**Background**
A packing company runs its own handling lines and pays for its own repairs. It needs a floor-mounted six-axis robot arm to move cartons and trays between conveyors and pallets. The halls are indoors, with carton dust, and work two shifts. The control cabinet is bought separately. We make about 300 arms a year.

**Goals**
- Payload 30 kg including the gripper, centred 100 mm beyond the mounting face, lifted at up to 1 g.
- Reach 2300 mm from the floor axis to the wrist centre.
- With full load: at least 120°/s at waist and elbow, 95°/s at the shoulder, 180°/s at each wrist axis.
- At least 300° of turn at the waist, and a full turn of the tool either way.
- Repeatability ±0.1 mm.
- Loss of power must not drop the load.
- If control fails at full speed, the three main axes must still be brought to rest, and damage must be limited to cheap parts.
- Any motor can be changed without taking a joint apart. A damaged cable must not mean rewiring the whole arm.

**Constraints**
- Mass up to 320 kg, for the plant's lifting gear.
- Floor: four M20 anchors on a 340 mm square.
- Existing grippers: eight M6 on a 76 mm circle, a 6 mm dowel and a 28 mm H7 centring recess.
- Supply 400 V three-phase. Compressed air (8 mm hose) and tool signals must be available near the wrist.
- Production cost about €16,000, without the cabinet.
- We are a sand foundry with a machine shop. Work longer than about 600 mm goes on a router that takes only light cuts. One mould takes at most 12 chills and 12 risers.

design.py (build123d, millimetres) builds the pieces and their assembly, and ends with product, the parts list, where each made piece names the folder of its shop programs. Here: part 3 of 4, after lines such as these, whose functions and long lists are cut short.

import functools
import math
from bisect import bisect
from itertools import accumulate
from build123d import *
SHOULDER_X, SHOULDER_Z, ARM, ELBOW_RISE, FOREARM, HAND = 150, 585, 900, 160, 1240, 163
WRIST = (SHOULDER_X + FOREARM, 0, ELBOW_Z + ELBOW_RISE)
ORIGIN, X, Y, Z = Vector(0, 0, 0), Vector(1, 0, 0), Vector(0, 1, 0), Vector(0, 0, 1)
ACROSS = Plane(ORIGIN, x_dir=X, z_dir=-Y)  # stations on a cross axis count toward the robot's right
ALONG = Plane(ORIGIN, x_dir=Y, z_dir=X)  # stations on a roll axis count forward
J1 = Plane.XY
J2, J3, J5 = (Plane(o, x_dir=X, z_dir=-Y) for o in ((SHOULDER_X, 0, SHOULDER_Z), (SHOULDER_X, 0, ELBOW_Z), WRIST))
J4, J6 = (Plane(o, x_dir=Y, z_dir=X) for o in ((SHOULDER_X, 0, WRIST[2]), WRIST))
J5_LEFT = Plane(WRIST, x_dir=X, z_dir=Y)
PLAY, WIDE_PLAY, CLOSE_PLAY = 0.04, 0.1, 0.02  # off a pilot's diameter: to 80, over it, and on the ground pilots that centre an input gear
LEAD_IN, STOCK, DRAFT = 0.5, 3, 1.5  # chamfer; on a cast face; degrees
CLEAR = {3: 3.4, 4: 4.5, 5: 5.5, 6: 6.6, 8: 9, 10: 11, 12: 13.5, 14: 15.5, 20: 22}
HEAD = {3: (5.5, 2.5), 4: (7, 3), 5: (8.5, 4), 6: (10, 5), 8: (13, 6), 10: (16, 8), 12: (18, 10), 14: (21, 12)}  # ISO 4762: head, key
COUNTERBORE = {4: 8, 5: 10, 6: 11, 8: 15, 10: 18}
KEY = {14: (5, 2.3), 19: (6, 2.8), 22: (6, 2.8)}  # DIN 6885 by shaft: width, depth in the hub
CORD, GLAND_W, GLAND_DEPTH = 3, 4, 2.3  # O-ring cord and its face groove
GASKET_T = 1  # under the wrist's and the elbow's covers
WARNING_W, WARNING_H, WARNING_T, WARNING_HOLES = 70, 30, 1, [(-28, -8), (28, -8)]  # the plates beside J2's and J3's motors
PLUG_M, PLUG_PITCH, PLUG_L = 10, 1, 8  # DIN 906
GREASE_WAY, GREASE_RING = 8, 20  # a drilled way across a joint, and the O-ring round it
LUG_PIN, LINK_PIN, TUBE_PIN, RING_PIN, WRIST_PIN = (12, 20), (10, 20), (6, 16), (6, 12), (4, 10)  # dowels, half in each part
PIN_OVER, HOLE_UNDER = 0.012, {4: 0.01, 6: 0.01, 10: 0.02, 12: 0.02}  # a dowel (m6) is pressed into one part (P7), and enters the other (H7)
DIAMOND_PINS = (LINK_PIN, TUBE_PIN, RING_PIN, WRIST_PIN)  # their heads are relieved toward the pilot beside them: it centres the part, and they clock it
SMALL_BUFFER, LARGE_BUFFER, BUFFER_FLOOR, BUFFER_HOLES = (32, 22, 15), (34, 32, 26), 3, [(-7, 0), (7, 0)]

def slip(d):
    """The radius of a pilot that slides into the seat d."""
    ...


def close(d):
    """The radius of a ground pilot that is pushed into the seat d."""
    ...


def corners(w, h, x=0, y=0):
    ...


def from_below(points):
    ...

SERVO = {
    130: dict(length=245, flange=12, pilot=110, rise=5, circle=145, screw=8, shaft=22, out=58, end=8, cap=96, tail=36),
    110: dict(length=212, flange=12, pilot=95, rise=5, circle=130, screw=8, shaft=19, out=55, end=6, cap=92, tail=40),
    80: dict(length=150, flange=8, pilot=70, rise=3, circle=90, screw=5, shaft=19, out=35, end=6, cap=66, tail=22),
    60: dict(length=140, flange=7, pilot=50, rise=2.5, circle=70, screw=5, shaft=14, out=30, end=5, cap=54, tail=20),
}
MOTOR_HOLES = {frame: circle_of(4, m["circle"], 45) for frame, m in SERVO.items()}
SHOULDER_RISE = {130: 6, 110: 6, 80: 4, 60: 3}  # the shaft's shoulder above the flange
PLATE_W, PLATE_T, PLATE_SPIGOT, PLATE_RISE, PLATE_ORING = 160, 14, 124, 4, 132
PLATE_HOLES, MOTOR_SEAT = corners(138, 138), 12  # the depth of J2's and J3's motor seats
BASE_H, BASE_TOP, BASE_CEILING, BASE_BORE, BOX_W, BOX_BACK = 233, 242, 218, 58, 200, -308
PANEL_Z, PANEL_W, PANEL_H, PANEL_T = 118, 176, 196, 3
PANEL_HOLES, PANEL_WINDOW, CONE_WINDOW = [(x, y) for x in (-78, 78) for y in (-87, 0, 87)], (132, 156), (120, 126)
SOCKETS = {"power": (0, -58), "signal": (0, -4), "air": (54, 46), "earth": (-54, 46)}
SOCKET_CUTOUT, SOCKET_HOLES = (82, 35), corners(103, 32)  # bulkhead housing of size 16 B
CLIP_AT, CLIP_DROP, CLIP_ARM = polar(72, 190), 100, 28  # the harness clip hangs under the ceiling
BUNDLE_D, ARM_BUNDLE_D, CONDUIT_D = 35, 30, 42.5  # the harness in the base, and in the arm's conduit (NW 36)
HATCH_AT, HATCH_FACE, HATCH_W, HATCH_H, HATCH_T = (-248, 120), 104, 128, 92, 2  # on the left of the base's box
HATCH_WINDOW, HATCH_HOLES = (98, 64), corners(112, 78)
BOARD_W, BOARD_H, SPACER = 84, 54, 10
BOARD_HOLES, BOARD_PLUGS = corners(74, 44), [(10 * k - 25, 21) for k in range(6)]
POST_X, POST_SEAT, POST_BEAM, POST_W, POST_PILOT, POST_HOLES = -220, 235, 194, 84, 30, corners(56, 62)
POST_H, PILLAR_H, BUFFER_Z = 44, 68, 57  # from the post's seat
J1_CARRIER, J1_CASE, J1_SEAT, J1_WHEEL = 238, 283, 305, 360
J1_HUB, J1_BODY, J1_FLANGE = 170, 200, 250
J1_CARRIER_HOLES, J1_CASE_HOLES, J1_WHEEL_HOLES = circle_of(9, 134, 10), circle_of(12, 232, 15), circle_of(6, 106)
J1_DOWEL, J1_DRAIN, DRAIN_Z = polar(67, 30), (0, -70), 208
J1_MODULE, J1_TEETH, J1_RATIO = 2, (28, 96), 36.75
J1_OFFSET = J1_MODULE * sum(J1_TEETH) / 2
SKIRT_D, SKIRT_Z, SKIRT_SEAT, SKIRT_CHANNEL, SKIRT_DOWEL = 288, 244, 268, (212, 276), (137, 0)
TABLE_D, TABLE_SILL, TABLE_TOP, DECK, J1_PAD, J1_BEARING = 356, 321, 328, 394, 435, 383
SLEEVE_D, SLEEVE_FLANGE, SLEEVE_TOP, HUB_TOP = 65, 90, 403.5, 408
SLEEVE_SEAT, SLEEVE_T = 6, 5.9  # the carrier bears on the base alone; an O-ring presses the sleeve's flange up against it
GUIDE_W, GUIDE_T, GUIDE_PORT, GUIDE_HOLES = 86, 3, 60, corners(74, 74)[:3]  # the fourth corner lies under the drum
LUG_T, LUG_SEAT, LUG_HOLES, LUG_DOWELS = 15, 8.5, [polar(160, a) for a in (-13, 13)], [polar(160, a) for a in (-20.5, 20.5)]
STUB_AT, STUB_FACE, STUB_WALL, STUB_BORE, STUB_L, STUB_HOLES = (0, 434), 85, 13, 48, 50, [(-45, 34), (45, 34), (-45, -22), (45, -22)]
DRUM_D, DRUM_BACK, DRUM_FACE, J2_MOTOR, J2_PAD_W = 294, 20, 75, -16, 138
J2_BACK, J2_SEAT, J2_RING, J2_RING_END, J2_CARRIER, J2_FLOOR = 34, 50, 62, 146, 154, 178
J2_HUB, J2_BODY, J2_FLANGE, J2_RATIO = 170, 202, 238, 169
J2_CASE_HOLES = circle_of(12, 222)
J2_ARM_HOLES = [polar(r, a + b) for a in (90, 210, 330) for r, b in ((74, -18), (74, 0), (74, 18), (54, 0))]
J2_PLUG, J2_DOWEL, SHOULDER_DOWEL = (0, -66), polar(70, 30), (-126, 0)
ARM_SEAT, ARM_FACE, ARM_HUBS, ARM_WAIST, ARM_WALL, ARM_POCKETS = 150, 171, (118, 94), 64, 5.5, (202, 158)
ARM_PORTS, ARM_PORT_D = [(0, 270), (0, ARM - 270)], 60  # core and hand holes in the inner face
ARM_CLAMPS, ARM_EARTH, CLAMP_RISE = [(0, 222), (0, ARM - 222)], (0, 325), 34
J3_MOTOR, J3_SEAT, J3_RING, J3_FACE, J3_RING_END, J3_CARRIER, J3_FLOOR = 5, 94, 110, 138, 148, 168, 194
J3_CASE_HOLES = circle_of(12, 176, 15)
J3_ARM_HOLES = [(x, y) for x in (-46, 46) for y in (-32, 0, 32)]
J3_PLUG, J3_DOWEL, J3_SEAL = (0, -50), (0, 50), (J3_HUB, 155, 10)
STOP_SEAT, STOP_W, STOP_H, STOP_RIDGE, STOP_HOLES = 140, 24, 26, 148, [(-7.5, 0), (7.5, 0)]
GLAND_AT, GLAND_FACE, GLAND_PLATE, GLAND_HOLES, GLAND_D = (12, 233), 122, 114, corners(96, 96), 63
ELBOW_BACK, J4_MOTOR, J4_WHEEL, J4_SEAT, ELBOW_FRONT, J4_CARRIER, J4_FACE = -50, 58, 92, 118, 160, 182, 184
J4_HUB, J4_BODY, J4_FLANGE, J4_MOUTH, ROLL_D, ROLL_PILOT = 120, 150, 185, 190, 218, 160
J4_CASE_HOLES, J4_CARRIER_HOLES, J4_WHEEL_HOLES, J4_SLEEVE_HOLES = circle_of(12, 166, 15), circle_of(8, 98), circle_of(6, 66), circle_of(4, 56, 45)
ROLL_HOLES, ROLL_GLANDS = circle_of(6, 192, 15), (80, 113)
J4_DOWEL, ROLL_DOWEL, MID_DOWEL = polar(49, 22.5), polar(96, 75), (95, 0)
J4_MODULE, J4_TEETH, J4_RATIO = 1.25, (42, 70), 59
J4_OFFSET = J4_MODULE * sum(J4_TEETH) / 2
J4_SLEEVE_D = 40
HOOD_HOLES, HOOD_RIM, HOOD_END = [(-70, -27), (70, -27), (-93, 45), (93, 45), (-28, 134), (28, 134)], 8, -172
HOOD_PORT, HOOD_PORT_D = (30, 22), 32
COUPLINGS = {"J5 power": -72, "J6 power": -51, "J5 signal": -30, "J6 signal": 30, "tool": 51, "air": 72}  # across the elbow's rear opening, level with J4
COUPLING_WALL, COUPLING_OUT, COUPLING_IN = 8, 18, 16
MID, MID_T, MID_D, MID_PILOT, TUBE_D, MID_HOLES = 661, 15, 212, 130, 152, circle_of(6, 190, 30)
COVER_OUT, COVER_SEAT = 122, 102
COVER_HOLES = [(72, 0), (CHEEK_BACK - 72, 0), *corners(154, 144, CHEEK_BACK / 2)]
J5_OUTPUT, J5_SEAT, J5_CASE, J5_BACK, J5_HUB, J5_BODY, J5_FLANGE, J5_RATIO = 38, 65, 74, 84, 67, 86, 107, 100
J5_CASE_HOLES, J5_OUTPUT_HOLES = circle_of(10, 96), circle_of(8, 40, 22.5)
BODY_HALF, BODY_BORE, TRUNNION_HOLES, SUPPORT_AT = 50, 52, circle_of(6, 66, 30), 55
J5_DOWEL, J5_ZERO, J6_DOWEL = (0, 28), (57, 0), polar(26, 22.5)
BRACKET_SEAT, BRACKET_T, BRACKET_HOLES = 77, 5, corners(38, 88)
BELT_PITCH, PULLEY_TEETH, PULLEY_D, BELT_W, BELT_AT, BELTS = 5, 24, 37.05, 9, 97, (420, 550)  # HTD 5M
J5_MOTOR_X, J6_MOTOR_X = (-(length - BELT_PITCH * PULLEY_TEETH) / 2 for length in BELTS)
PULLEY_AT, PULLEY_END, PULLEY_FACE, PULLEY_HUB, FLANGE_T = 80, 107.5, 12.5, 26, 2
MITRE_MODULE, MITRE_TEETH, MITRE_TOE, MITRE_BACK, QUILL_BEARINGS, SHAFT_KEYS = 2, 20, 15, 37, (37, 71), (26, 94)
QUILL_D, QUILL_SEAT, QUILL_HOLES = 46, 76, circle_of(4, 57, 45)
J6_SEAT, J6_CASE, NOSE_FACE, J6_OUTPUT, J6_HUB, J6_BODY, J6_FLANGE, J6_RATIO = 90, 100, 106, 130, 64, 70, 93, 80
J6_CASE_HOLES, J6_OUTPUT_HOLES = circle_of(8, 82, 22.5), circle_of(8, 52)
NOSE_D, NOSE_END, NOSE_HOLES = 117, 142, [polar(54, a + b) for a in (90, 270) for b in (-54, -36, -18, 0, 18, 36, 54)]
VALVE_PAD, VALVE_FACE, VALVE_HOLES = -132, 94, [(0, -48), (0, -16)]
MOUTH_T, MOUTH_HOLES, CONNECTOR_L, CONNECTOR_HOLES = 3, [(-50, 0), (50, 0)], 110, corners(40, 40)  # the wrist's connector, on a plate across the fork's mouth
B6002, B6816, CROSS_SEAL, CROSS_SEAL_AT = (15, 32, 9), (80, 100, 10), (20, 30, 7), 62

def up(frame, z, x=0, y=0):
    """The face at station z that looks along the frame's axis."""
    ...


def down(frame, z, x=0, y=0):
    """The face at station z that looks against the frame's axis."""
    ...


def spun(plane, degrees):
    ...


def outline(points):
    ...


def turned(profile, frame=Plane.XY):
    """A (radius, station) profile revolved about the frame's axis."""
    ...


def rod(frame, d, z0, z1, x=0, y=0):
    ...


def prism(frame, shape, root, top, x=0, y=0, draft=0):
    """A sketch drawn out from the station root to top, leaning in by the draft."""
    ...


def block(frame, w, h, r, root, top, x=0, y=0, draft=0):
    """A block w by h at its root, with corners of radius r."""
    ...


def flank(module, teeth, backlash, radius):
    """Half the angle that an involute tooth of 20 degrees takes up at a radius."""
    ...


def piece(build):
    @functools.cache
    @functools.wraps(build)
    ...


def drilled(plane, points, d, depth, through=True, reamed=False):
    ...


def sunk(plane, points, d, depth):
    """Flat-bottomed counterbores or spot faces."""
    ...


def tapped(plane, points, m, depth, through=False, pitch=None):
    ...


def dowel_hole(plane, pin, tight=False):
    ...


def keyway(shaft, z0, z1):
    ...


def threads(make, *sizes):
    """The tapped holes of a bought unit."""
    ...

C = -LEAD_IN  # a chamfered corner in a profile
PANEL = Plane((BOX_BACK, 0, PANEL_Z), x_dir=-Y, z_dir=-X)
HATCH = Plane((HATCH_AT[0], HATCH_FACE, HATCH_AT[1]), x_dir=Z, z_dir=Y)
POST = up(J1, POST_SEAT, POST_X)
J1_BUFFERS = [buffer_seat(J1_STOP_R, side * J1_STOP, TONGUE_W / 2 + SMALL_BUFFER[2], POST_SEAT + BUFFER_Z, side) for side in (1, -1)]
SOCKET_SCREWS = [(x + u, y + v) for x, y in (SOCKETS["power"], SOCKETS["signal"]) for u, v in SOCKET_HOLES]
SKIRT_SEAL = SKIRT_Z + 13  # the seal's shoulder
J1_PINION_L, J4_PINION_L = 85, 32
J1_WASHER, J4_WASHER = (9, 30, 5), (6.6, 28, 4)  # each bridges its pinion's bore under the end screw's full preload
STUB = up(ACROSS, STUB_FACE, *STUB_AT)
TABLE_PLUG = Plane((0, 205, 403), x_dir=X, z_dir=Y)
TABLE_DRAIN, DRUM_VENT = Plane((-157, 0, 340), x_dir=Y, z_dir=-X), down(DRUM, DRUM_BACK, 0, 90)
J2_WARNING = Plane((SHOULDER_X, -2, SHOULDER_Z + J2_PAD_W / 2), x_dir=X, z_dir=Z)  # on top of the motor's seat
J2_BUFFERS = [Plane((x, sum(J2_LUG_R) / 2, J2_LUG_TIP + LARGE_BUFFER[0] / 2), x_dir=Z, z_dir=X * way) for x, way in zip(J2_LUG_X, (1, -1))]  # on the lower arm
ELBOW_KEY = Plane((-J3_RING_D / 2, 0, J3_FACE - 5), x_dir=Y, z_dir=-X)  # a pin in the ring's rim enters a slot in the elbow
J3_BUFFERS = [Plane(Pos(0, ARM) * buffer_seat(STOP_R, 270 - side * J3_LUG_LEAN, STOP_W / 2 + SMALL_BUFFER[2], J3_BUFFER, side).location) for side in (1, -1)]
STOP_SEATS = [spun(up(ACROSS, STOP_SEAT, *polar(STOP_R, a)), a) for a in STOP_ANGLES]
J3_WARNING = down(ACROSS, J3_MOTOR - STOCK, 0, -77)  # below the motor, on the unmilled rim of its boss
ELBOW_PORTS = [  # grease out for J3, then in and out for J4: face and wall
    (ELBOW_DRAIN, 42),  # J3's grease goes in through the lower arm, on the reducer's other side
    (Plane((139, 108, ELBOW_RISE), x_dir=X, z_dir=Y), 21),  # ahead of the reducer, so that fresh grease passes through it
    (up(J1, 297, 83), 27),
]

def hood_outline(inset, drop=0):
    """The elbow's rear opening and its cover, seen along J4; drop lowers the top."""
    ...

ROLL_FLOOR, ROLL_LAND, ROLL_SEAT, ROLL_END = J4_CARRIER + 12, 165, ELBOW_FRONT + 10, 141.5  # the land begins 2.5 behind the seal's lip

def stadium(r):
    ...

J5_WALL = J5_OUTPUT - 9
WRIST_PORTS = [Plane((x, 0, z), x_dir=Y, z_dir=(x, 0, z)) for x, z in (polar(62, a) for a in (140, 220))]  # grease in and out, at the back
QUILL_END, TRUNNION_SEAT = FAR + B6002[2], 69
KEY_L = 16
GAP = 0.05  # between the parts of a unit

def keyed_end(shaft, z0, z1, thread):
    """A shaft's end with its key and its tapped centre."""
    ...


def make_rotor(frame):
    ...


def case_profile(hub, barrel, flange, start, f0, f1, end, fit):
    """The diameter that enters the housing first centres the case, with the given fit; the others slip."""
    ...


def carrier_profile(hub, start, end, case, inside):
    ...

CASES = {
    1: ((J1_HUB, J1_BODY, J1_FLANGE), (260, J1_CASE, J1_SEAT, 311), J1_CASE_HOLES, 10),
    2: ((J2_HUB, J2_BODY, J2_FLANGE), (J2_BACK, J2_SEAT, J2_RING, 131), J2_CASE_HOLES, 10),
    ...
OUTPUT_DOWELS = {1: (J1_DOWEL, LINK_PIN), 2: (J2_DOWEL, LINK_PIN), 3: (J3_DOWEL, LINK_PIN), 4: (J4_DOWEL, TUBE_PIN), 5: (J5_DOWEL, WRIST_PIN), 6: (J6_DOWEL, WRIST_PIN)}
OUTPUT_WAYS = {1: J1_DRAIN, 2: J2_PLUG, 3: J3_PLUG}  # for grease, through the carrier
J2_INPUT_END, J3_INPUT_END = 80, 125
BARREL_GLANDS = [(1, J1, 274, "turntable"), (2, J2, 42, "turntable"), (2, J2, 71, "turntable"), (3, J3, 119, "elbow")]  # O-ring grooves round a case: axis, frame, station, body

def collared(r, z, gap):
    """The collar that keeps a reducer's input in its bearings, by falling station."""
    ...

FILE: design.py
@piece
def make_reducer_case(axis):
    sizes, stations, holes, m = CASES[axis]
    with BuildPart() as p:
        add(turned(case_profile(*sizes, *stations, close if axis in (2, 3) else slip)))
        if axis == 5:
            add(turned([(10 + GAP, J5_BACK - 6), (41, J5_BACK - 6), (41, J5_BACK, -1), (14, J5_BACK), (14, PULLEY_AT - 1), (10 + GAP, PULLEY_AT - 1)]))
        for z in (z for k, _, z, _ in BARREL_GLANDS if k == axis):
            add(turned([(r, s) for r, s in corners(2 * GLAND_DEPTH, GLAND_W, sizes[1] / 2, z)]), mode=Mode.SUBTRACT)
        drilled(up(J1, stations[2]), holes, CLEAR[m], stations[2] - stations[1])
    return p.part


@piece
def make_reducer_output(axis):
    (hub, _, _), (start, _, _, end), _, _ = CASES[axis]
    # from, to, bore; the face that is screwed to, its holes, their thread and depth
    z0, z1, inside, seat, holes, m, depth = {
        1: (J1_CARRIER, end, [(45 + GAP, end), *collared(45, 297, GAP), (45 + GAP, 291), (36, 291), (36, J1_CARRIER)], down(J1, J1_CARRIER), from_below(J1_CARRIER_HOLES), 12, 24),
        2: (start, J2_CARRIER, [(15.5, J2_CARRIER), (15.5, 52), (21, 50), (21, start)], up(J1, J2_CARRIER), J2_ARM_HOLES, 12, 25),
        3: (start, J3_CARRIER, [(13.5, J3_CARRIER), (13.5, start, C)], up(J1, J3_CARRIER), J3_ARM_HOLES, 14, 28),
        4: (start, J4_CARRIER, [(21.5, J4_CARRIER), (21.5, 127), (30 + GAP, 127), *collared(30, 114, GAP), (30 + GAP, start)], up(J1, J4_CARRIER), J4_CARRIER_HOLES, 8, 21),
        5: (J5_OUTPUT, end - 1, [(28 + GAP, end - 1), *collared(28, 62, GAP), (28 + GAP, 56), (0, 56), (0, J5_OUTPUT)], down(J1, J5_OUTPUT), J5_OUTPUT_HOLES, 6, 13),
        6: (start, J6_OUTPUT, [(20, J6_OUTPUT), (20, J6_OUTPUT - 3.5), (10, J6_OUTPUT - 3.5), (10, PULLEY_END + 1), (25 + GAP, PULLEY_END + 1), *collared(25, 97, GAP), (25 + GAP, start)], up(J1, J6_OUTPUT), J6_OUTPUT_HOLES, 5, 12),
    }[axis]
    with BuildPart() as p:
        add(turned(carrier_profile(hub, z0, z1, (start, end), inside)))
        tapped(seat, holes, m, depth)
        dowel_hole((up if seat.z_dir.Z > 0 else down)(J1, seat.origin.Z, *OUTPUT_DOWELS[axis][0]), OUTPUT_DOWELS[axis][1], tight=axis == 1)
        if axis in OUTPUT_WAYS:
            drilled(up(J1, z1), [OUTPUT_WAYS[axis]], GREASE_WAY, z1 - z0)
    return p.part


@piece
def make_reducer_input(axis):
    """Centre gear, input gear or wave generator. The input gears of J2 and J3 come out with their motors."""
    with BuildPart() as p:
        if axis == 1:
            add(turned([(35, 292), (35, J1_WHEEL + 3.5), (slip(80), J1_WHEEL + 3.5, C), (slip(80), J1_WHEEL), (60, J1_WHEEL), (60, J1_WHEEL - 14), (45, J1_WHEEL - 14), *collared(45, 297, 0), (45, 292)]))
            tapped(up(J1, J1_WHEEL), J1_WHEEL_HOLES, 6, 14, through=True)
        elif axis in (2, 3):
            frame, flange, end, r = (130, J2_MOTOR, J2_INPUT_END, 15) if axis == 2 else (110, J3_MOTOR, J3_INPUT_END, 13)
            m, start = SERVO[frame], flange + SHOULDER_RISE[frame]
            floor, hole = flange + m["out"] + 1, CLEAR[m["end"]] / 2
            add(turned([(m["shaft"] / 2, start, C), (m["shaft"] / 2, floor), (hole, floor), (hole, end), (r, end, C), (r, floor + 5), (19, floor + 3), (19, start, C)]))
            keyway(m["shaft"], start, floor)
        elif axis == 4:
            add(turned([(21.5, J4_WHEEL - 2.5), (21.5, 126), (30, 126), *collared(30, 114, 0), (30, J4_WHEEL + 12), (39, J4_WHEEL + 12), (39, J4_WHEEL), (slip(52), J4_WHEEL), (slip(52), J4_WHEEL - 2.5, C)]))
            tapped(down(J1, J4_WHEEL), J4_WHEEL_HOLES, 5, 12, through=True)
        elif axis == 5:
            add(turned([(0, 57), (0, PULLEY_AT), (10, PULLEY_AT), (10, 72), (28, 72), *collared(28, 62, 0), (28, 57)]))
            keyed_end(14, PULLEY_AT, PULLEY_END - 0.5, 5)
        else:
            add(turned([(7, PULLEY_AT, C), (7, PULLEY_END), (25, PULLEY_END), *collared(25, 97, 0), (25, 92), (13, 92), (13, PULLEY_AT + 2), (10, PULLEY_AT)]))
            keyway(14, PULLEY_AT, PULLEY_END)
    return p.part


@piece
def make_mitre_gear():
    """Its cones meet at the origin."""
    r, slant = MITRE_MODULE * MITRE_TEETH / 2, math.sqrt(0.5)
    toe = 1 - 9 * slant / r
    back = lambda h: (r + h * slant, r - h * slant)  # h above the pitch circle, on the back cone
    virtual = MITRE_TEETH / slant
    side = [(MITRE_MODULE * virtual / 2 + h, math.pi / virtual - flank(MITRE_MODULE, virtual, 0.12, MITRE_MODULE * virtual / 2 + h)) for h in (-2.5, -1.2, 0, 1.2, 2.4)]
    gap = [Vector(u, way * radius * math.sin(half), v) for way in (1, -1) for radius, half in side[::way] for u, v in [back(radius * math.cos(half) - MITRE_MODULE * virtual / 2)]]
    cutter = Solid.make_loft([Wire.make_polygon([q * k for q in gap]) for k in (toe - 0.08, 1.06)], True)
    with BuildPart() as p:
        tip = back(MITRE_MODULE)
        add(turned([(7, MITRE_TOE, C), (12.2, MITRE_TOE), (tip[0] * toe, tip[1] * toe), tip, (17, 23), (17, MITRE_BACK - 2), (10, MITRE_BACK - 2), (10, MITRE_BACK), (7, MITRE_BACK, C)]))
        add([cutter.rotate(Axis.Z, 360 * (k + 0.5) / MITRE_TEETH) for k in range(MITRE_TEETH)], mode=Mode.SUBTRACT)
        keyway(14, 10, MITRE_BACK)
    return p.part


@piece
def make_belt(span):
    # the teeth are left out
    with BuildPart() as p:
        with BuildSketch():
            with Locations((-span / 2, 0)):
                SlotCenterToCenter(span, PULLEY_D + 3.6)
                SlotCenterToCenter(span, PULLEY_D, mode=Mode.SUBTRACT)
        extrude(amount=BELT_W)
    return p.part


@piece
def make_ring(inner, outer, width):
    """A washer."""
    with BuildPart() as p:
        add(turned([(inner / 2, 0, -0.2), (outer / 2, 0, -0.2), (outer / 2, width, -0.2), (inner / 2, width, -0.2)]))
    return p.part


@piece
def make_bearing_ring(sizes, shoulder, outer):
    """One ring of a ball bearing; the inner one, shoulder across, takes the balls' room with it."""
    gap, width, edge = GAP * outer, sizes[2], sizes[outer] / 2
    r = shoulder / 2 + 2 * gap
    with BuildPart() as p:
        add(turned([(edge, 0, -0.3), (r, 0), (r, 3 - gap), (r + 3, 3 - gap), (r + 3, width - 3 + gap), (r, width - 3 + gap), (r, width), (edge, width, -0.3)]))
    return p.part


@piece
def make_dowel(d, length):
    r = (d + PIN_OVER) / 2
    with BuildPart() as p:
        add(turned([(0, 0), (r, 0, -d / 12), (r, length, -d / 12), (0, length)]))
        if (d, length) in DIAMOND_PINS:
            neck = length / 2 - LEAD_IN
            split(bisect_by=up(J1, neck), keep=Keep.BOTTOM)
            head = turned([(0, neck), (close(d), neck), (close(d), length, -d / 12), (0, length)])
            add(head & prism(J1, outline([(0.4 * d, 0), (0, 0.7 * d), (-0.4 * d, 0), (0, -0.7 * d)]), neck, length))
    return p.part


@piece
def make_lip_seal(shaft, seat, width):
    a, b = shaft / 2, seat / 2
    with BuildPart() as p:
        add(turned([(a + 1, 0), (b, 0, C), (b, width, C), (b - 2, width), (b - 2, 2), (a + 2.5, 2), (a + 2.5, width - 1), (a + 1, width - 1), (a - 0.2, width - 2.5), (a + 1, width - 4)]))
    return p.part


@piece
def make_o_ring(d):
    with BuildPart() as p:
        Torus(d / 2, CORD / 2)
    return p.part


@piece
def make_screw(m, length, low=False):
    head, key = HEAD[m]
    with BuildPart() as p:
        crown = [(0.95 * m, 0), (0.95 * m, 0.2 * m), (0.4 * m, 0.55 * m), (0, 0.55 * m)] if low else [(head / 2, 0), (head / 2, m, -0.08 * m), (0, m)]
        add(turned([(0, -length), (m / 2, -length, -0.5), (m / 2, 0), *crown]))
        with BuildSketch(Plane.XY.offset(crown[-1][1])):
            RegularPolygon(key / 2 * (0.75 if low else 1), 6, major_radius=False)
        extrude(amount=-crown[-1][1] * 0.55, mode=Mode.SUBTRACT)
    return p.part


@piece
def make_plug(length):
    with BuildPart() as p:
        add(turned([(0, -length), (PLUG_M / 2, -length, C), (PLUG_M / 2, 0), (0, 0)]))
        with BuildSketch():
            RegularPolygon(2.5, 6, major_radius=False)
        extrude(amount=-4, mode=Mode.SUBTRACT)
    return p.part


@piece
def make_nut(m, flats, height):
    with BuildPart() as p:
        with BuildSketch():
            RegularPolygon(flats / 2, 6, major_radius=False)
            Circle(m / 2, mode=Mode.SUBTRACT)
        extrude(amount=height)
    return p.part


@piece
def make_key():
    with BuildPart() as p:
        add(block(J1, KEY_L - PLAY, KEY[14][0] - PLAY, 2.4, 0, KEY[14][0]))
    return p.part


@piece
def make_buffer(length, width, height):
    """A block of copolyester elastomer under a bonded steel face."""
    with BuildPart() as p:
        add([block(J1, length, width, 3, 0, height - 3), block(J1, length - 1, width - 1, 3, height - 3, height)])
        sunk(up(J1, height), BUFFER_HOLES, COUNTERBORE[4], height - BUFFER_FLOOR)
        drilled(up(J1, BUFFER_FLOOR), BUFFER_HOLES, CLEAR[4], BUFFER_FLOOR)
    return p.part


@piece
def make_socket():
    with BuildPart() as p:
        add([block(J1, 113, 43, 4, 0, 4), block(J1, 93.5, 43, 4, 4, 29), block(J1, 78, 34, 2, -16, 0)])
        add(block(J1, 84, 35, 2, 20, 29), mode=Mode.SUBTRACT)
        add([rod(ACROSS, 6, -25, 25, x, 12) for x in (-22, 22)])  # the locking levers' pins
        drilled(up(J1, 4), SOCKET_HOLES, CLEAR[4], 4)
    return p.part


@piece
def make_clip_spacer():
    with BuildPart() as p:
        with BuildSketch():
            RegularPolygon(5, 6, major_radius=False)
        extrude(amount=CLIP_DROP)
        add(rod(J1, 6, -10, 0))
        tapped(up(J1, CLIP_DROP), [(0, 0)], 6, 14)
    return p.part


@piece
def make_harness_clip():
    r = BUNDLE_D / 2
    with BuildPart() as p:
        add([rod(ALONG, BUNDLE_D + 6, -7.5, 7.5, -CLIP_ARM, r + 3), block(J1, 15, CLIP_ARM + 8, 1, 0, 2, 0, 4 - CLIP_ARM / 2)])
        add(rod(ALONG, BUNDLE_D, -8, 8, -CLIP_ARM, r + 3), mode=Mode.SUBTRACT)
        drilled(up(J1, 2), [(0, 0)], CLEAR[6], 2)
    return p.part


@piece
def make_ring_clamp():
    """Its boss stands on z = 0 and its ring lies along X."""
    with BuildPart() as p:
        add([rod(ALONG, CONDUIT_D + 6, -10, 10, 0, CLAMP_RISE), rod(J1, 14, 0, CLAMP_RISE - CONDUIT_D / 2)])
        add(rod(ALONG, CONDUIT_D, -11, 11, 0, CLAMP_RISE), mode=Mode.SUBTRACT)
        tapped(down(J1, 0), [(0, 0)], 6, 9)
    return p.part


@piece
def make_wrist_connector():
    """Flanged socket and plug as mated, with their coupling nut and both glands; the poles are left out."""
    r, end = CONDUIT_D / 2, CONNECTOR_L - 30
    with BuildPart() as p:
        add(turned([(0, -30), (16, -30, 2), (16, -14), (r, -14, C), (r, 26), (r + 2, 26, -1), (r + 2, 46, -1), (r, 46), (r, end - 16, C), (16, end - 16), (16, end, 2), (0, end)]))
        add(block(J1, 50, 50, 5, 0, 4))
        drilled(up(J1, 4), CONNECTOR_HOLES, CLEAR[4], 4)
    return p.part


@piece
def make_fitting(thread, flats, collar, d, length, passage, tail):
    """A gland or union: thread, hexagon and barrel."""
    with BuildPart() as p:
        add(make_nut(passage, flats, collar))
        add(turned([(passage / 2, -tail), (thread / 2, -tail), (thread / 2, 0), (d / 2, 0), (d / 2, length, d / 30), (passage / 2, length, d / 60)]))
    return p.part


@piece
def make_conduit_stub():
    with BuildPart() as p:
        add(block(J1, 104, 76, 6, 0, 6, 0, 5))
        add(turned([(0, 6), (33, 6), (33, 18), (31, 18), (31, STUB_L, 2), (0, STUB_L)]))
        add(rod(J1, CONDUIT_D, 0, STUB_L), mode=Mode.SUBTRACT)
        drilled(up(J1, 6), STUB_HOLES, CLEAR[5], 6)
    return p.part


@piece
def make_conduit_gland():
    with BuildPart() as p:
        with BuildSketch():
            RegularPolygon(38, 6, major_radius=False, rotation=30)
        extrude(amount=14)
        add(turned([(0, 0), (44, 0), (44, 10), (37.5, 14), (0, 14)]), mode=Mode.INTERSECT)
        add(turned([(0, -14), (GLAND_D / 2, -14), (GLAND_D / 2, 0), (34, 0), (34, 50, 2), (0, 50)]))
        add(turned([(0, -14), (CONDUIT_D / 2, -14), (CONDUIT_D / 2, 32), (26, 38), (26, 50), (0, 50)]), mode=Mode.SUBTRACT)
    return p.part


@piece
def make_blind_grommet(d, wall):
    with BuildPart() as p:
        add([make_grommet(d, wall, d - 8), rod(J1, d - 4, -1.5, 0)])
    return p.part


@piece
def make_grommet(d, wall, inside):
    r, lip = d / 2, inside / 2
    with BuildPart() as p:
        add(turned([(lip, -2.5, 1), (r + 2, -2.5, 1), (r + 2, 0), (r, 0), (r, wall), (r + 2, wall), (r + 2, wall + 2.5, 1), (lip, wall + 2.5, 1)]))
    return p.part


@piece
def make_elbow_gasket():
    with BuildPart() as p:
        add(prism(J1, hood_outline(1), 0, GASKET_T))
        add([prism(J1, hood_outline(17), 0, GASKET_T), *(rod(J1, CLEAR[5], 0, GASKET_T, *at) for at in HOOD_HOLES)], mode=Mode.SUBTRACT)
    return p.part


@piece
def make_wrist_gasket():
    with BuildPart() as p:
        add(prism(J1, stadium(78), 0, GASKET_T))
        add([prism(J1, stadium(66.5), 0, GASKET_T), *(rod(J1, CLEAR[6], 0, GASKET_T, *at) for at in COVER_HOLES)], mode=Mode.SUBTRACT)
    return p.part


@piece
def make_warning_plate():
    with BuildPart() as p:
        with BuildSketch():
            RectangleRounded(WARNING_W, WARNING_H, 3)
            with Locations(*WARNING_HOLES):
                Circle(CLEAR[4] / 2, mode=Mode.SUBTRACT)
        extrude(amount=WARNING_T)
    return p.part


# Places


def seats(plane, points):
    return [up(plane, 0, *at) for at in points]


def square(origin):
    return Plane(origin, x_dir=X, z_dir=Z)


ELBOW_AT, WRIST_AT = square(J3.origin), square(WRIST)
MOTOR_PLATE = up(J1, J1_PAD, 0, J1_OFFSET)
MOTORS = {  # the flange's face, looking along the shaft
    1: spun(down(MOTOR_PLATE, PLATE_T), 180 / J1_TEETH[0]),
    2: up(J2, J2_MOTOR),
    3: up(J3, J3_MOTOR),
    4: spun(up(J4, J4_MOTOR, 0, J4_OFFSET), 180 / J4_TEETH[0]),
    5: up(J5, BRACKET_SEAT, J5_MOTOR_X),
    6: up(J5_LEFT, BRACKET_SEAT, J6_MOTOR_X),
}
STATORS = {1: spun(down(MOTOR_PLATE, PLATE_T), -90), 2: MOTORS[2], 3: spun(MOTORS[3], 180), 4: spun(up(J4, J4_MOTOR, 0, J4_OFFSET), 90), 5: spun(MOTORS[5], 180), 6: MOTORS[6]}
FRAMES = {1: 130, 2: 130, 3: 110, 4: 80, 5: 60, 6: 60}
PINIONS = {axis: up(MOTORS[axis], SHOULDER_RISE[FRAMES[axis]]) for axis in (1, 4)}
SPINDLES = [J5_LEFT, spun(J6, 180 / MITRE_TEETH)]  # the cross shaft and the J6 input shaft
PULLEYS = [up(J5, 0, J5_MOTOR_X), J5, up(J5_LEFT, 0, J6_MOTOR_X), J5_LEFT]
BLOCKS = [Plane(ELBOW_AT * seat) for seat in STOP_SEATS]
WARNINGS = [J2_WARNING, Plane(ELBOW_AT * J3_WARNING)]
GLAND = up(J3, GLAND_FACE, *GLAND_AT)
VALVE = up(WRIST_AT, VALVE_FACE, VALVE_PAD)
CLIP = down(J1, BASE_CEILING - CLIP_DROP, *CLIP_AT)
BOARD = down(HATCH, -SPACER)
ARM_INSIDE = up(J2, ARM_FACE + ARM_WALL)
CLAMPS = [spun(seat, 90) for seat in seats(ARM_INSIDE, ARM_CLAMPS)]
MOUTH = down(J4, MID - 5)
CONNECTOR = up(MOUTH, MOUTH_T)
COUPLING_SEATS = {line: down(J4, ELBOW_BACK, x) for line, x in COUPLINGS.items()}
INSERTS = [STUB, up(GLAND, -10)]

BUFFER_SEATS = {"J1": (SMALL_BUFFER, J1_BUFFERS), "J2": (LARGE_BUFFER, [Plane(J2 * seat) for seat in J2_BUFFERS]), "J3": (SMALL_BUFFER, [Plane(J2 * seat) for seat in J3_BUFFERS])}
SUPPORTS = [up(J1, J1_BEARING), up(J5_LEFT, SUPPORT_AT)]
radial = lambda side, frame, z, x, y: side(spun(frame, math.degrees(math.atan2(y, x))), z, math.hypot(x, y))  # a face whose X points away from the axis
DOWELS = {  # sizes; for each copy the joint's face, looking away from the piece that it is pressed into, that piece, and its body
    "Lug dowel": (LUG_PIN, [(down(J1, J1_SEAT, *at), "Turntable", "turntable") for at in LUG_DOWELS]),
    "Link dowel": (LINK_PIN, [(radial(down, J1, J1_CARRIER, *J1_DOWEL), "J1 reducer output", "base"), (radial(down, J2, J2_CARRIER, *J2_DOWEL), "Lower arm", "arm"), (radial(down, J3, J3_CARRIER, *J3_DOWEL), "Lower arm", "arm")]),
    "Tube dowel": (TUBE_PIN, [(radial(down, J4, J4_CARRIER, *J4_DOWEL), "Roll ring", "forearm"), (radial(up, J4, J4_FACE, *ROLL_DOWEL), "Roll ring", "forearm"), (radial(up, J4, MID, *MID_DOWEL), "Forearm", "forearm")]),
    "Ring dowel": (RING_PIN, [(radial(down, J1, J1_SEAT, *SKIRT_DOWEL), "Turntable", "turntable"), (radial(up, J2, DRUM_FACE, *SHOULDER_DOWEL), "Turntable", "turntable"), (spun(Plane(J3 * ELBOW_KEY), 90), "Elbow ring", "elbow")]),
    "Wrist dowel": (WRIST_PIN, [(radial(up, J5, J5_OUTPUT, *J5_DOWEL), "Wrist body", "wrist"), (radial(down, J6, J6_OUTPUT, *J6_DOWEL), "Tool flange", "flange")]),
}
HOOD_GROMMET = up(J4, HOOD_END, *HOOD_PORT)
# The faces of the J4 motor, roll sleeve, J5 reducer's output, trunnion, nose ring, tool flange and battery hatch are sealed with liquid gasket, which is left out; it also closes the fork's hole for J5's gauge pin
O_RINGS = [  # middle diameter, groove's face, body
    (106, up(J1, J1_CARRIER), "base"),
    (74, up(J1, J1_CARRIER - SLEEVE_SEAT), "base"),
    *((CASES[axis][0][1] - 2, up(frame, z + GLAND_DEPTH / 2), link) for axis, frame, z, link in BARREL_GLANDS),
    (GREASE_RING, down(J2, J2_CARRIER, *J2_PLUG), "arm"),
    (GREASE_RING, up(J1, J1_CARRIER, *J1_DRAIN), "base"),
    (GREASE_RING, down(J3, J3_CARRIER, *J3_PLUG), "arm"),
    *((d, down(J4, J4_CARRIER), "forearm") for d in ROLL_GLANDS),
    (210, down(J1, J1_SEAT), "turntable"),
    (PLATE_ORING, MOTOR_PLATE, "turntable"),
    *((122, seat, "turntable") for seat in (up(MOTOR_PLATE, PLATE_T), down(J2, J2_MOTOR))),
    (56, down(J2, J2_CARRIER), "arm"),
    (56, down(J3, J3_CARRIER), "arm"),
    (159, up(J3, J3_SEAT), "elbow"),
    (104, down(J3, J3_MOTOR), "elbow"),
]
SEALS = {  # shaft, seat, width; its closed side; the piece that holds it
    "Skirt seal": ((J1_HUB, J1_BODY, 12), up(J1, SKIRT_SEAL - 12), "Skirt"),
    "Base sleeve seal": ((SLEEVE_D, 85, 10), down(J1, J1_BEARING + 21), "Turntable"),
    "Shoulder seal": ((J2_HUB, 200, 12), down(J2, J2_RING_END), "Shoulder ring"),
    "Elbow seal": (J3_SEAL, down(J3, J3_RING_END), "Elbow ring"),
    "Roll seal": ((ROLL_LAND, J4_MOUTH, 12), down(J4, ELBOW_FRONT - 1), "Elbow"),
    "Roll sleeve seal": ((J4_SLEEVE_D, 52, 7), up(J4, 62), "Elbow"),
    "Cross shaft seal": (CROSS_SEAL, down(J5_LEFT, CROSS_SEAL_AT + CROSS_SEAL[2]), "Trunnion"),
    "Nose seal": ((J6_HUB, 80, 8), down(J6, NOSE_END), "Nose ring"),
}
PLUGS_AT = [TABLE_PLUG, up(TABLE_DRAIN, -1), DRUM_VENT, up(J2, J2_FLOOR + STOCK, *J2_PLUG), up(J3, J3_FLOOR + STOCK, *J3_PLUG), *(Plane(ELBOW_AT * up(plane, -1)) for plane, _ in ELBOW_PORTS), *(Plane(WRIST_AT * up(plane, -1)) for plane in WRIST_PORTS)]
flange_seats = lambda axis: seats(down(STATORS[axis], -SERVO[FRAMES[axis]]["flange"]), MOTOR_HOLES[FRAMES[axis]])
SCREWS = {  # thread, length, body, the faces under the heads; class 12.9, set with thread lock, which also seals those that reach a grease room
    "Panel screw": (5, 12, "base", seats(up(PANEL, PANEL_T), PANEL_HOLES)),
    "Socket screw": (4, 8, "base", seats(up(PANEL, PANEL_T + 4), SOCKET_SCREWS)),
    "Spacer screw": (3, 6, "base", seats(up(HATCH, HATCH_T), BOARD_HOLES)),
    "Hatch screw": (5, 12, "base", seats(up(HATCH, HATCH_T), HATCH_HOLES)),
    "Board screw": (3, 6, "base", seats(up(BOARD, 1.6), BOARD_HOLES)),
    "Earth screw": (6, 16, "base", seats(up(PANEL, PANEL_T), [SOCKETS["earth"]])),
    "Clip screw": (6, 12, "base", [up(CLIP, 2)]),
    "Post screw": (10, 45, "base", seats(up(POST, POST_H - 20), POST_HOLES)),
    **{f"{axis} buffer screw": (4, 10, "base" if axis == "J1" else "arm", [s for seat in places for s in seats(up(seat, BUFFER_FLOOR), BUFFER_HOLES)]) for axis, (_, places) in BUFFER_SEATS.items()},
    "J1 carrier screw": (12, 40, "base", seats(down(J1, BASE_CEILING), from_below(J1_CARRIER_HOLES))),
    "J1 case screw": (10, 50, "turntable", seats(down(J1, SKIRT_SEAT), J1_CASE_HOLES)),
    "J1 wheel screw": (6, 25, "J1 input", seats(up(J1, J1_WHEEL + 16), J1_WHEEL_HOLES)),
    "J1 pinion screw": (8, 55, "J1 rotor", [up(PINIONS[1], J1_PINION_L + J1_WASHER[2])]),
    "Lug screw": (8, 20, "turntable", seats(down(J1, J1_SEAT - LUG_T + LUG_SEAT), LUG_HOLES)),
    "Motor plate screw": (8, 20, "turntable", seats(up(MOTOR_PLATE, PLATE_T - 8.5), PLATE_HOLES)),
    "J1 motor screw": (8, 25, "turntable", flange_seats(1)),
    "Guide screw": (5, 10, "turntable", seats(up(J1, HUB_TOP + GUIDE_T), GUIDE_HOLES)),
    "Stub screw": (5, 14, "turntable", seats(up(STUB, 6), STUB_HOLES)),
    "J2 case screw": (10, 60, "turntable", seats(down(J2, DRUM_BACK + 2), J2_CASE_HOLES)),
    "J2 motor screw": (8, 25, "turntable", flange_seats(2)),
    "J2 warning screw": (4, 8, "turntable", seats(up(WARNINGS[0], WARNING_T), WARNING_HOLES)),
    "J2 input screw": (8, 55, "J2 rotor", [up(J2, J2_INPUT_END)]),
    "J2 arm screw": (12, 45, "arm", seats(up(J2, J2_FLOOR), J2_ARM_HOLES)),
    "J3 arm screw": (14, 50, "arm", seats(up(J3, J3_FLOOR), J3_ARM_HOLES)),
    "Arm clamp screw": (6, 12, "arm", seats(down(J2, ARM_FACE), from_below(ARM_CLAMPS))),
    "Arm earth screw": (6, 16, "arm", [down(J2, ARM_FACE, *ARM_EARTH)]),
    "J3 case screw": (8, 65, "elbow", seats(up(J3, J3_FACE), J3_CASE_HOLES)),
    "J3 motor screw": (8, 25, "elbow", flange_seats(3)),
    "J3 warning screw": (4, 8, "elbow", seats(up(WARNINGS[1], WARNING_T), WARNING_HOLES)),
    "J3 input screw": (6, 80, "J3 rotor", [up(J3, J3_INPUT_END)]),
    "Stop screw": (6, 35, "elbow", [s for seat in BLOCKS for s in seats(up(seat, STOP_H - 7), STOP_HOLES)]),
    "Gland plate screw": (6, 14, "elbow", seats(up(GLAND, 4), GLAND_HOLES)),
    "J4 case screw": (8, 30, "elbow", seats(up(J4, CASES[4][1][2]), J4_CASE_HOLES)),
    "J4 wheel screw": (5, 20, "J4 input", seats(down(J4, J4_WHEEL - 9), J4_WHEEL_HOLES)),
    "J4 pinion screw": (6, 20, "J4 rotor", [up(PINIONS[4], J4_PINION_L + J4_WASHER[2])]),
    "J4 motor screw": (5, 20, "elbow", flange_seats(4)),
    "Elbow cover screw": (5, 16, "elbow", seats(down(J4, ELBOW_BACK - HOOD_RIM), [(x, -y) for x, y in HOOD_HOLES])),
    "Roll ring screw": (8, 30, "forearm", seats(down(J4, ROLL_SEAT), ROLL_HOLES)),
    "Roll sleeve screw": (4, 10, "forearm", seats(up(J4, ROLL_FLOOR + 4), J4_SLEEVE_HOLES)),
    "J4 carrier screw": (8, 30, "forearm", seats(up(J4, ROLL_FLOOR), J4_CARRIER_HOLES)),
    "Fork screw": (10, 30, "forearm", seats(up(J4, MID + MID_T), MID_HOLES)),
    "Mouth plate screw": (5, 12, "forearm", seats(CONNECTOR, MOUTH_HOLES)),
    "Connector screw": (4, 8, "forearm", seats(up(CONNECTOR, 4), CONNECTOR_HOLES)),
    "J5 case screw": (5, 20, "forearm", seats(up(J5, J5_CASE), J5_CASE_HOLES)),
    "J5 output screw": (6, 20, "wrist", seats(down(J5, J5_WALL), J5_OUTPUT_HOLES)),
    "Trunnion screw": (5, 30, "wrist", seats(up(J5_LEFT, TRUNNION_SEAT), TRUNNION_HOLES)),
    "Quill screw": (4, 12, "wrist", seats(up(J6, QUILL_END), QUILL_HOLES)),
    "Cross gear screw": (5, 10, "cross shaft", [down(SPINDLES[0], MITRE_TOE - 2)]),
    "J6 gear screw": (5, 10, "J6 input", [down(SPINDLES[1], MITRE_TOE - 2)]),
    "J6 input screw": (5, 10, "J6 input", [up(SPINDLES[1], PULLEY_END + 2)]),
    "J6 case screw": (5, 20, "wrist", seats(up(J6, J6_CASE), J6_CASE_HOLES)),
    "Nose screw": (4, 12, "wrist", seats(up(J6, NOSE_FACE + 4), NOSE_HOLES)),
    "Tool flange screw": (5, 35, "flange", seats(up(J6, HAND - 8), J6_OUTPUT_HOLES)),
    "Wrist motor screw": (5, 12, "forearm", flange_seats(5) + flange_seats(6)),
    "Bracket screw": (5, 16, "forearm", [s for axis in (5, 6) for s in seats(up(MOTORS[axis], BRACKET_T), BRACKET_HOLES)]),
    "Pulley screw": (5, 10, None, [up(seat, PULLEY_END + FLANGE_T) for seat in PULLEYS]),
    "Wrist cover screw": (6, 20, "forearm", [s for side in (J5, J5_LEFT) for s in seats(up(side, COVER_SEAT), COVER_HOLES)]),
}


def screwed(name):
    m, length, _, places = SCREWS[name]
    return [Location(at) * make_screw(m, length) for at in places]


def sealed(name):
    sizes, at, _ = SEALS[name]
    return Location(at) * make_lip_seal(*sizes)


def pinned(name):
    (d, length), places = DOWELS[name]
    return [Location(up(at, -length / 2)) * make_dowel(d, length) for at, _, _ in places]


def o_rings(d):
    return [Location(up(seat, -GLAND_DEPTH / 2)) * make_o_ring(d) for size, seat, _ in O_RINGS if size == d]


# Product

ORANGE, DARK = "#ff7410 paint", "#333335 paint"
MADE = {  # material, finish; the foundry's heat treatment (T6 for A356, stress relief for iron) is left out of the steps
    "Base": ("cast iron", DARK),
    "Stop post": ("ductile iron", DARK),
    "Connector plate": ("mild steel S235", "zinc steel"),  # unpainted, for the earth screw
    "Battery hatch": ("mild steel S235", DARK),
    "Battery board": ("FR4", "green plastic"),
    "Base sleeve": ("steel C45", "blackened steel"),
    "Skirt": ("aluminium 6061-T6", ORANGE),
    "Base wheel": ("case-hardening steel 16MnCr5", "steel"),
    "Base pinion": ("case-hardening steel 16MnCr5", "steel"),
    "Turntable": ("ductile iron", ORANGE),
    "Harness guide": ("mild steel S235", "zinc steel"),
    "Stop lug": ("structural steel S355", ORANGE),
    "Motor plate": ("aluminium 6061-T6", "#222224 paint"),
    "Shoulder ring": ("aluminium 6061-T6", ORANGE),
    "Lower arm": ("ductile iron", ORANGE),
    "Elbow ring": ("aluminium 6061-T6", ORANGE),
    "Elbow": ("aluminium A356", ORANGE),
    "Elbow cover": ("aluminium A356", ORANGE),
    "Stop block": ("steel C45", "zinc steel"),
    "Gland plate": ("mild steel S235", ORANGE),
    "Roll wheel": ("case-hardening steel 16MnCr5", "steel"),
    "Roll pinion": ("case-hardening steel 16MnCr5", "steel"),
    "Roll sleeve": ("steel C45", "blackened steel"),
    "Roll ring": ("aluminium 7075-T6", "#222224 anodised"),
    "Forearm": ("aluminium A356", ORANGE),
    "Fork": ("aluminium A356", ORANGE),
    "Mouth plate": ("mild steel S235", "zinc steel"),
    "Wrist cover": ("aluminium A356", ORANGE),
    "Motor bracket": ("mild steel S235", "zinc steel"),
    "Pulley": ("aluminium 6061-T6", "#5a5a56 anodised"),
    "Pulley flange": ("mild steel S235", "zinc steel"),
    "Wrist body": ("aluminium A356", ORANGE),
    "Trunnion": ("steel C45", "steel"),
    "Quill": ("steel C45", "steel"),
    "Bevel shaft": ("alloy steel 42CrMo4", "steel"),
    "Nose ring": ("aluminium 6061-T6", ORANGE),
    "Tool flange": ("alloy steel 42CrMo4", "blackened steel"),
}
MOTOR_KINDS = {  # name, grams
    130: ("AC servo motor 130 frame, 400 V 3.8 kW 15 N m 9 A, with 24 V 20 N m brake, absolute encoder, thermal protector, oil seal and key", 12000),
    110: ("AC servo motor 110 frame, 400 V 2.5 kW 8 N m at 3000 rpm 6 A, with 24 V 10 N m brake, absolute encoder, thermal protector, oil seal and key", 7900),
    80: ("AC servo motor 80 frame, 400 V 750 W 2.39 N m 2.4 A, with 24 V 3.2 N m brake, absolute encoder, thermal protector, oil seal and key", 3100),
    60: ("AC servo motor 60 frame, 400 V 400 W 1.27 N m 1.4 A, with 24 V 1.5 N m brake, absolute encoder, thermal protector, flying leads and key", 1700),
}
REDUCER_KINDS = {  # name, grams of case, output and input
    1: ("hollow cycloidal reducer size 120C, 36.75:1, 1176 N m, with main bearings for 3920 N m (7840 for a moment) and centre gear", (8500, 11000, 1500)),
    2: ("two-stage cycloidal reducer size UA55, 238 across, 169:1, 2000 N m, 5000 to start and stop, with main bearings and input gear", (9300, 15600, 600)),
    3: ("two-stage cycloidal reducer size UA35, 189 across, 152:1, 900 N m, 2250 to start and stop, with main bearings and input gear", (3300, 5600, 400)),
    4: ("hollow cycloidal reducer size C25, 185 across, 59:1, 540 N m to start and stop, with main bearings for 1850 N m and hollow input shaft", (5400, 6600, 500)),
    5: ("strain wave reducer size 25, 100:1, 87 N m, with crossed-roller bearing, seals and input shaft", (750, 500, 250)),
    6: ("strain wave reducer size 20, 80:1, 44 N m, with crossed-roller bearing", (400, 420, 160)),
}
PAINTED = ("J2 arm screw", "J3 arm screw", "J3 case screw", "Stub screw", "Elbow cover screw", "Roll ring screw", "Fork screw", "Nose screw", "Wrist cover screw")
thread = lambda male, d, pitch, z0, z1: [{"male": male, "d": d, "pitch": pitch, "from": [0, 0, z0], "to": [0, 0, z1]}]
rubber = lambda name, grams: {"bought": name, "material": "rubber NBR", "finish": "black rubber", "grams": grams}


def bought_pieces():
    found = {name: {"bought": f"ISO4762 M{m}x{length}", "finish": ORANGE if name in PAINTED else "blackened steel"} for name, (m, length, _, _) in SCREWS.items()}
    for axis, frame in FRAMES.items():
        (motor, grams), (reducer, weights) = MOTOR_KINDS[frame], REDUCER_KINDS[axis]
        found[f"J{axis} motor"] = {"bought": motor, "material": "aluminium", "finish": "#2b2b2d paint", "grams": 0.75 * grams}
        found[f"J{axis} rotor"] = {"bought": motor, "material": "steel", "finish": "steel", "grams": 0.25 * grams, "threads": threads(make_rotor, frame)}
        for part, make, weight in zip(("case", "output", "input"), (make_reducer_case, make_reducer_output, make_reducer_input), weights):
            found[f"J{axis} reducer {part}"] = {"bought": reducer, "material": "steel", "finish": "steel", "grams": weight, "threads": threads(make, axis)}
    found |= {name: rubber("radial shaft seal DIN 3760 A {}x{}x{}".format(*sizes), round(sizes[1] * sizes[2] / 20)) for name, (sizes, _, _) in SEALS.items()}
    pin = lambda *sizes: ("hardened and ground diamond dowel pin {}x{}, shank m6 as ISO 8734, head f7" if sizes in DIAMOND_PINS else "hardened dowel pin ISO 8734 {}x{}").format(*sizes)
    found |= {name: {"bought": pin(d, length), "material": "steel", "finish": "steel", "grams": round(d * d * length / 162, 1)} for name, ((d, length), _) in DOWELS.items()}
    found |= {f"O-ring {d - CORD}": {"bought": f"ORING {d - CORD}x{CORD}"} for d, _, _ in O_RINGS}
    found |= {f"J{axis} belt": rubber(f"toothed belt HTD {length}-5M-{BELT_W}", length // 25) for axis, length in zip((5, 6), BELTS)}
    for axis, (sizes, _) in BUFFER_SEATS.items():
        name = "crash buffer {}x{}x{} of copolyester elastomer 55 Shore D, with bonded steel face".format(*sizes)
        found[f"{axis} buffer"] = {"bought": name, "material": "TPU", "finish": ORANGE if axis == "J2" else "black rubber", "grams": round(sizes[0] * sizes[1] * (sizes[2] + 17) / 950)}
    return found | {
        "Power socket": {"bought": "heavy-duty bulkhead socket size 16 B, 40 poles and earth, 500 V 16 A, coded", "material": "aluminium", "finish": "aluminium", "grams": 270},
        "Signal socket": {"bought": "heavy-duty bulkhead socket size 16 B, 72 poles and earth, shielded, 50 V 10 A, coded", "material": "aluminium", "finish": "aluminium", "grams": 260},
        "Air union": {"bought": "push-in bulkhead union for 8 mm tube, M14x1", "material": "brass", "finish": "nickel", "grams": 25, "threads": thread(True, 14, 1, 0, -16)},
        "Tool socket": {"bought": "M12 panel socket, 8 poles, keyed, 30 V 2 A, M14x1", "material": "brass", "finish": "nickel", "grams": 20, "threads": thread(True, 14, 1, 0, -10)},
        "Power coupling": {"bought": "M12 bulkhead coupling, M-coded, 6 poles, 630 V 8 A, M14x1", "material": "brass", "finish": "nickel", "grams": 22, "threads": thread(True, 14, 1, 0, -COUPLING_IN)},
        "Signal coupling": {"bought": "M12 bulkhead coupling, A-coded, 8 poles, shielded, 30 V 2 A, M14x1", "material": "brass", "finish": "nickel", "grams": 22, "threads": thread(True, 14, 1, 0, -COUPLING_IN)},
        "Union nut": {"bought": "bulkhead lock nut M14x1", "material": "brass", "finish": "nickel", "grams": 4, "threads": thread(False, 14, 1, 0, 4)},
        "Earth nut": {"bought": "ISO4032 M6"},
        "Board spacer": {"bought": f"hexagon spacer M3x{SPACER}, tapped through", "material": "brass", "finish": "brass", "grams": 2, "threads": thread(False, 3, 0.5, 0, SPACER)},
        "Base pinion washer": {"bought": "shaft end washer {}x{}x{}, hardened to 45 HRC".format(*J1_WASHER), "material": "steel", "finish": "blackened steel", "grams": 25},
        "Roll pinion washer": {"bought": "shaft end washer {}x{}x{}, hardened to 45 HRC".format(*J4_WASHER), "material": "steel", "finish": "blackened steel", "grams": 18},
        "End washer": {"bought": "large washer ISO 7094, size 5", "material": "steel", "finish": "zinc steel", "grams": 4},
        "Support bearing inner": {"bought": "ball bearing 6816-2RS C3, 80x100x10", "material": "steel", "finish": "steel", "grams": 60},
        "Support bearing outer": {"bought": "ball bearing 6816-2RS C3, 80x100x10", "material": "steel", "finish": "steel", "grams": 90},
        "Shaft bearing inner": {"bought": "ball bearing 6002-2RS C3, 15x32x9", "material": "steel", "finish": "steel", "grams": 13},
        "Shaft bearing outer": {"bought": "ball bearing 6002-2RS C3, 15x32x9", "material": "steel", "finish": "steel", "grams": 18},
        "Mitre gear": {"bought": f"mitre gear module {MITRE_MODULE}, {MITRE_TEETH} teeth, hardened, bore 14 with keyway", "material": "steel", "finish": "blackened steel", "grams": 130},
        "Key": {"bought": f"parallel key DIN 6885 A 5x5x{KEY_L}", "material": "steel", "finish": "steel", "grams": 3},
        "Grease plug": {"bought": "taper pipe plug DIN 906 M10x1", "material": "steel", "finish": "blackened steel", "grams": 4, "threads": thread(True, PLUG_M, PLUG_PITCH, 0, -PLUG_L)},
        "Blanking plug": {"bought": "taper pipe plug DIN 906 M10x1", "material": "steel", "finish": "blackened steel", "grams": 4, "threads": thread(True, PLUG_M, PLUG_PITCH, 0, -PLUG_L)},
        "Clip spacer": {"bought": f"hexagon spacer M6x{CLIP_DROP}, male and female", "material": "steel", "finish": "zinc steel", "grams": 66, "threads": thread(True, 6, 1, 0, -10) + threads(make_clip_spacer)},
        "Harness clip": {"bought": f"rubber-lined cable clamp DIN 3016, {BUNDLE_D} x 15", "material": "steel", "finish": "zinc steel", "grams": 35},
        "Ring clamp": {"bought": "hinged conduit holder NW 36 with swivel ring, cable grip and M6 boss", "material": "steel", "finish": "zinc steel", "grams": 45, "threads": threads(make_ring_clamp)},
        "Wrist connector": {"bought": "keyed hybrid connector, flanged socket and plug, 12 poles 500 V 6 A, 24 shielded poles and an 8 mm air way, with clamping glands", "material": "aluminium", "finish": "nickel", "grams": 240},
        "Conduit stub": {"bought": "flanged swivel fitting for split conduit NW 36", "material": "PA6", "finish": ORANGE, "grams": 130},
        "Conduit gland": {"bought": "swivel fitting for split conduit NW 36, M63x1.5", "material": "PA6", "finish": "#38383a plastic", "grams": 120, "threads": thread(True, GLAND_D, 1.5, 0, -14)},
        "Gland nut": {"bought": "lock nut M63x1.5", "material": "brass", "finish": "nickel", "grams": 35, "threads": thread(False, GLAND_D, 1.5, 0, 7)},
        "Cable insert": rubber(f"split strain-relief insert for a fitting NW 36, gripping {ARM_BUNDLE_D}", 11),
        "Guide grommet": rubber(f"split strain-relief grommet for a {GUIDE_PORT} hole in {GUIDE_T} mm sheet, gripping {BUNDLE_D}", 22),
        "Arm grommet": rubber(f"blind grommet for a {ARM_PORT_D} hole", 16),
        "Cover grommet": rubber(f"split strain-relief grommet for a {HOOD_PORT_D} hole, for two cables", 7),
        "Elbow gasket": rubber(f"gasket for the elbow cover, cut from {GASKET_T} mm sheet", 11),
        "Wrist gasket": rubber(f"gasket for a wrist cover, cut from {GASKET_T} mm sheet", 12),
        "Warning plate": {"bought": f"warning plate {WARNING_W}x{WARNING_H}x{WARNING_T}, printed: empty the gripper and prop or sling the arm before drawing this motor", "material": "aluminium", "finish": "#ffd200 paint", "grams": 6},
    }


def copies(*names):
    """"Pin" is Pin-1, or every copy if it is a screw; "Pin-2" stands for itself."""
    every = lambda name: [f"{name}-{k + 1}" for k in range(len(SCREWS[name][3]) if name in SCREWS else 1)]
    return [copy for name in names for copy in ([name] if name.rpartition("-")[2].isdigit() else every(name))]


def numbered(name, *numbers):
    return [f"{name}-{k}" for k in numbers]


def put(way, travel, *names):
    return {"put": [c for name in names for c in ([name] if name[0] == "@" else copies(name))], "from": tuple(way), "travel": travel}


def drive_in(name, *numbers, clear=25):
    """A step that drives screws home along their own axis."""
    _, length, _, places = SCREWS[name]
    return put(places[numbers[0] - 1 if numbers else 0].z_dir, length + clear, *(numbered(name, *numbers) or [name]))


def pin_in(name, *numbers):
    (_, length), places = DOWELS[name]
    return put(places[numbers[0] - 1][0].z_dir, length + 40, *numbered(name, *numbers))


def buffers(axis):
    return [step for k, seat in enumerate(BUFFER_SEATS[axis][1], 1) for step in (put(seat.z_dir, 20, f"{axis} buffer-{k}"), drive_in(f"{axis} buffer screw", 2 * k - 1, 2 * k))]


def group(name, first, *steps):
    return {"group": name, "steps": [{"put": copies(*first)}, *steps]}


reducer = lambda axis: [f"J{axis} reducer {part}" for part in ("case", "output", "input")]
motor = lambda axis: [f"J{axis} motor", f"J{axis} rotor"]
bearing = lambda kind, k: [f"{kind} bearing {ring}-{k}" for ring in ("inner", "outer")]


def spindle(k, name, housing, way, screw, *first):
    """A bevel shaft with its bearings and gear, built up in its housing."""
    near, far = 2 * k - 1, 2 * k
    key = SPINDLES[k - 1].x_dir
    return group(name, [housing], *first, put(way, 110, f"Bevel shaft-{k}"), put(-way, 40, *bearing("Shaft", near)), put(way, 45, *bearing("Shaft", far)),
                 put(key, 12, f"Key-{near}", f"Key-{far}"), put(-way, 30, f"Mitre gear-{k}"), put(-way, 10, f"End washer-{k}"), drive_in(screw))


def wrist_drive(axis, way):
    k, n = axis - 4, 4 * (axis - 5)
    return [group(f"J{axis} motor", motor(axis), put(way, 40, f"Motor bracket-{k}"), drive_in("Wrist motor screw", *range(n + 1, n + 5), clear=140)),
            put(way, 190, f"@J{axis} motor"), drive_in("Bracket screw", *range(n + 1, n + 5)),
            put(way, 40, *numbered("Pulley", 2 * k - 1, 2 * k)), put(way, 25, f"J{axis} belt"), put(way, 15, *numbered("Pulley flange", 2 * k - 1, 2 * k)), drive_in("Pulley screw", 2 * k - 1, 2 * k)]


COUPLING_COPIES = [*numbered("Power coupling", 1, 2), *numbered("Signal coupling", 1, 2, 3), "Air union-3"]
ORDER = [
    {"put": copies("Base")},
    put(Z, 15, "O-ring 103", "O-ring 71", "O-ring 17-2"), put(Z, 20, "Base sleeve"), put(Z, 15, "Stop post"), drive_in("Post screw"), *buffers("J1"), put(-Y, 20, "Blanking plug"),
    group("J1 gearing", reducer(1), pin_in("Link dowel", 1), put(-Z, 45, "O-ring 195"), put(Z, 20, "Base wheel"), drive_in("J1 wheel screw"), put(Z, 20, *bearing("Support", 1))),
    group("skirt", ["Skirt"], put(-Z, 20, "Skirt seal")),

    group("turntable", ["Turntable"], put(-Z, 110, "Base sleeve seal"), put(-Z, 10, "O-ring 207"), put(-Z, 100, "@J1 gearing"), pin_in("Ring dowel", 1), pin_in("Ring dowel", 2),
          put(-Z, 75, "@skirt"), drive_in("J1 case screw"), pin_in("Lug dowel", 1, 2), put(-Z, 20, "Stop lug"), drive_in("Lug screw"), put(Y, 20, "Grease plug-1"), put(-X, 20, "Grease plug-2"), put(Y, 35, "Grease plug-3"), put(Z, 20, "Warning plate-1"), drive_in("J2 warning screw")),
    put(Z, 190, "@turntable"), drive_in("J1 carrier screw"), put(-Z, 20, "Clip spacer"), put(-Z, 10, "Harness clip"), drive_in("Clip screw"),
    group("guide", ["Harness guide"], put(Z, 15, "Guide grommet")), {"put": ["@guide"], "path": [(0, 0, 40), (-70, 60, 0), (0, 0, 150)]}, drive_in("Guide screw"),
    put(Z, 10, "O-ring 129"), put(Z, 15, "Motor plate"), drive_in("Motor plate screw"), put(Z, 10, "O-ring 119-1"),
    group("stub", ["Conduit stub"], put(Y, 20, "Cable insert-1")), put(-Y, 20, "@stub"), drive_in("Stub screw"),
    group("J2 gearing", reducer(2)[:2], put(Y, 20, "O-ring 197-1"), put(-Y, 90, "O-ring 197-2")),
    put(-Y, 100, "@J2 gearing"), put(-Y, 100, "Shoulder ring"), drive_in("J2 case screw"), put(-Y, 30, "Shoulder seal"), put(Y, 10, "O-ring 119-2"),
    group("J2 motor", motor(2), put(-Y, 60, "J2 reducer input"), drive_in("J2 input screw")),
    put(Y, 110, "@J2 motor"), drive_in("J2 motor screw", clear=240),
    group("J1 motor", motor(1), put(-Z, 65, "Base pinion"), put(-Z, 10, "Base pinion washer"), drive_in("J1 pinion screw")),
    put(Z, 320, "@J1 motor"), drive_in("J1 motor screw", clear=300),
    group("lower arm", ["Lower arm"], put(Y, 30, "O-ring 53-1", "O-ring 53-2", "O-ring 17-1", "O-ring 17-3"), pin_in("Link dowel", 2, 3), *buffers("J2"), *buffers("J3"),
          *({"put": [f"Ring clamp-{k + 1}"], "path": [(0, 0, ARM_PORTS[k][1] - ARM_CLAMPS[k][1]), (0, 75, 0)]} for k in (0, 1)), drive_in("Arm clamp screw"),
          drive_in("Arm earth screw"), {"put": ["Earth nut-2"], "path": [(0, -15, 0), (0, 0, ARM_PORTS[0][1] - ARM_EARTH[1]), (0, 45, 0)]},
          put(Y, 20, "Arm grommet-1", "Arm grommet-2"), put(-Y, 70, "Grease plug-4", "Grease plug-5")),
    put(-Y, 30, "@lower arm"), drive_in("J2 arm screw"),
    group("J4 gearing", reducer(4), put(-X, 20, "Roll wheel"), drive_in("J4 wheel screw")),
    group("J4 motor", motor(4), put(X, 40, "Roll pinion"), put(X, 10, "Roll pinion washer"), drive_in("J4 pinion screw")),
    group("gland", ["Gland plate"], put(-Y, 20, "Conduit gland"), put(Y, 20, "Gland nut"), put(Y, 20, "Cable insert-2")),
    group("J3 gearing", reducer(3)[:2], put(-Y, 55, "O-ring 155")),
    group("J3 motor", motor(3), put(-Y, 60, "J3 reducer input"), drive_in("J3 input screw")),
    group("elbow ring", ["Elbow ring"], pin_in("Ring dowel", 3)),
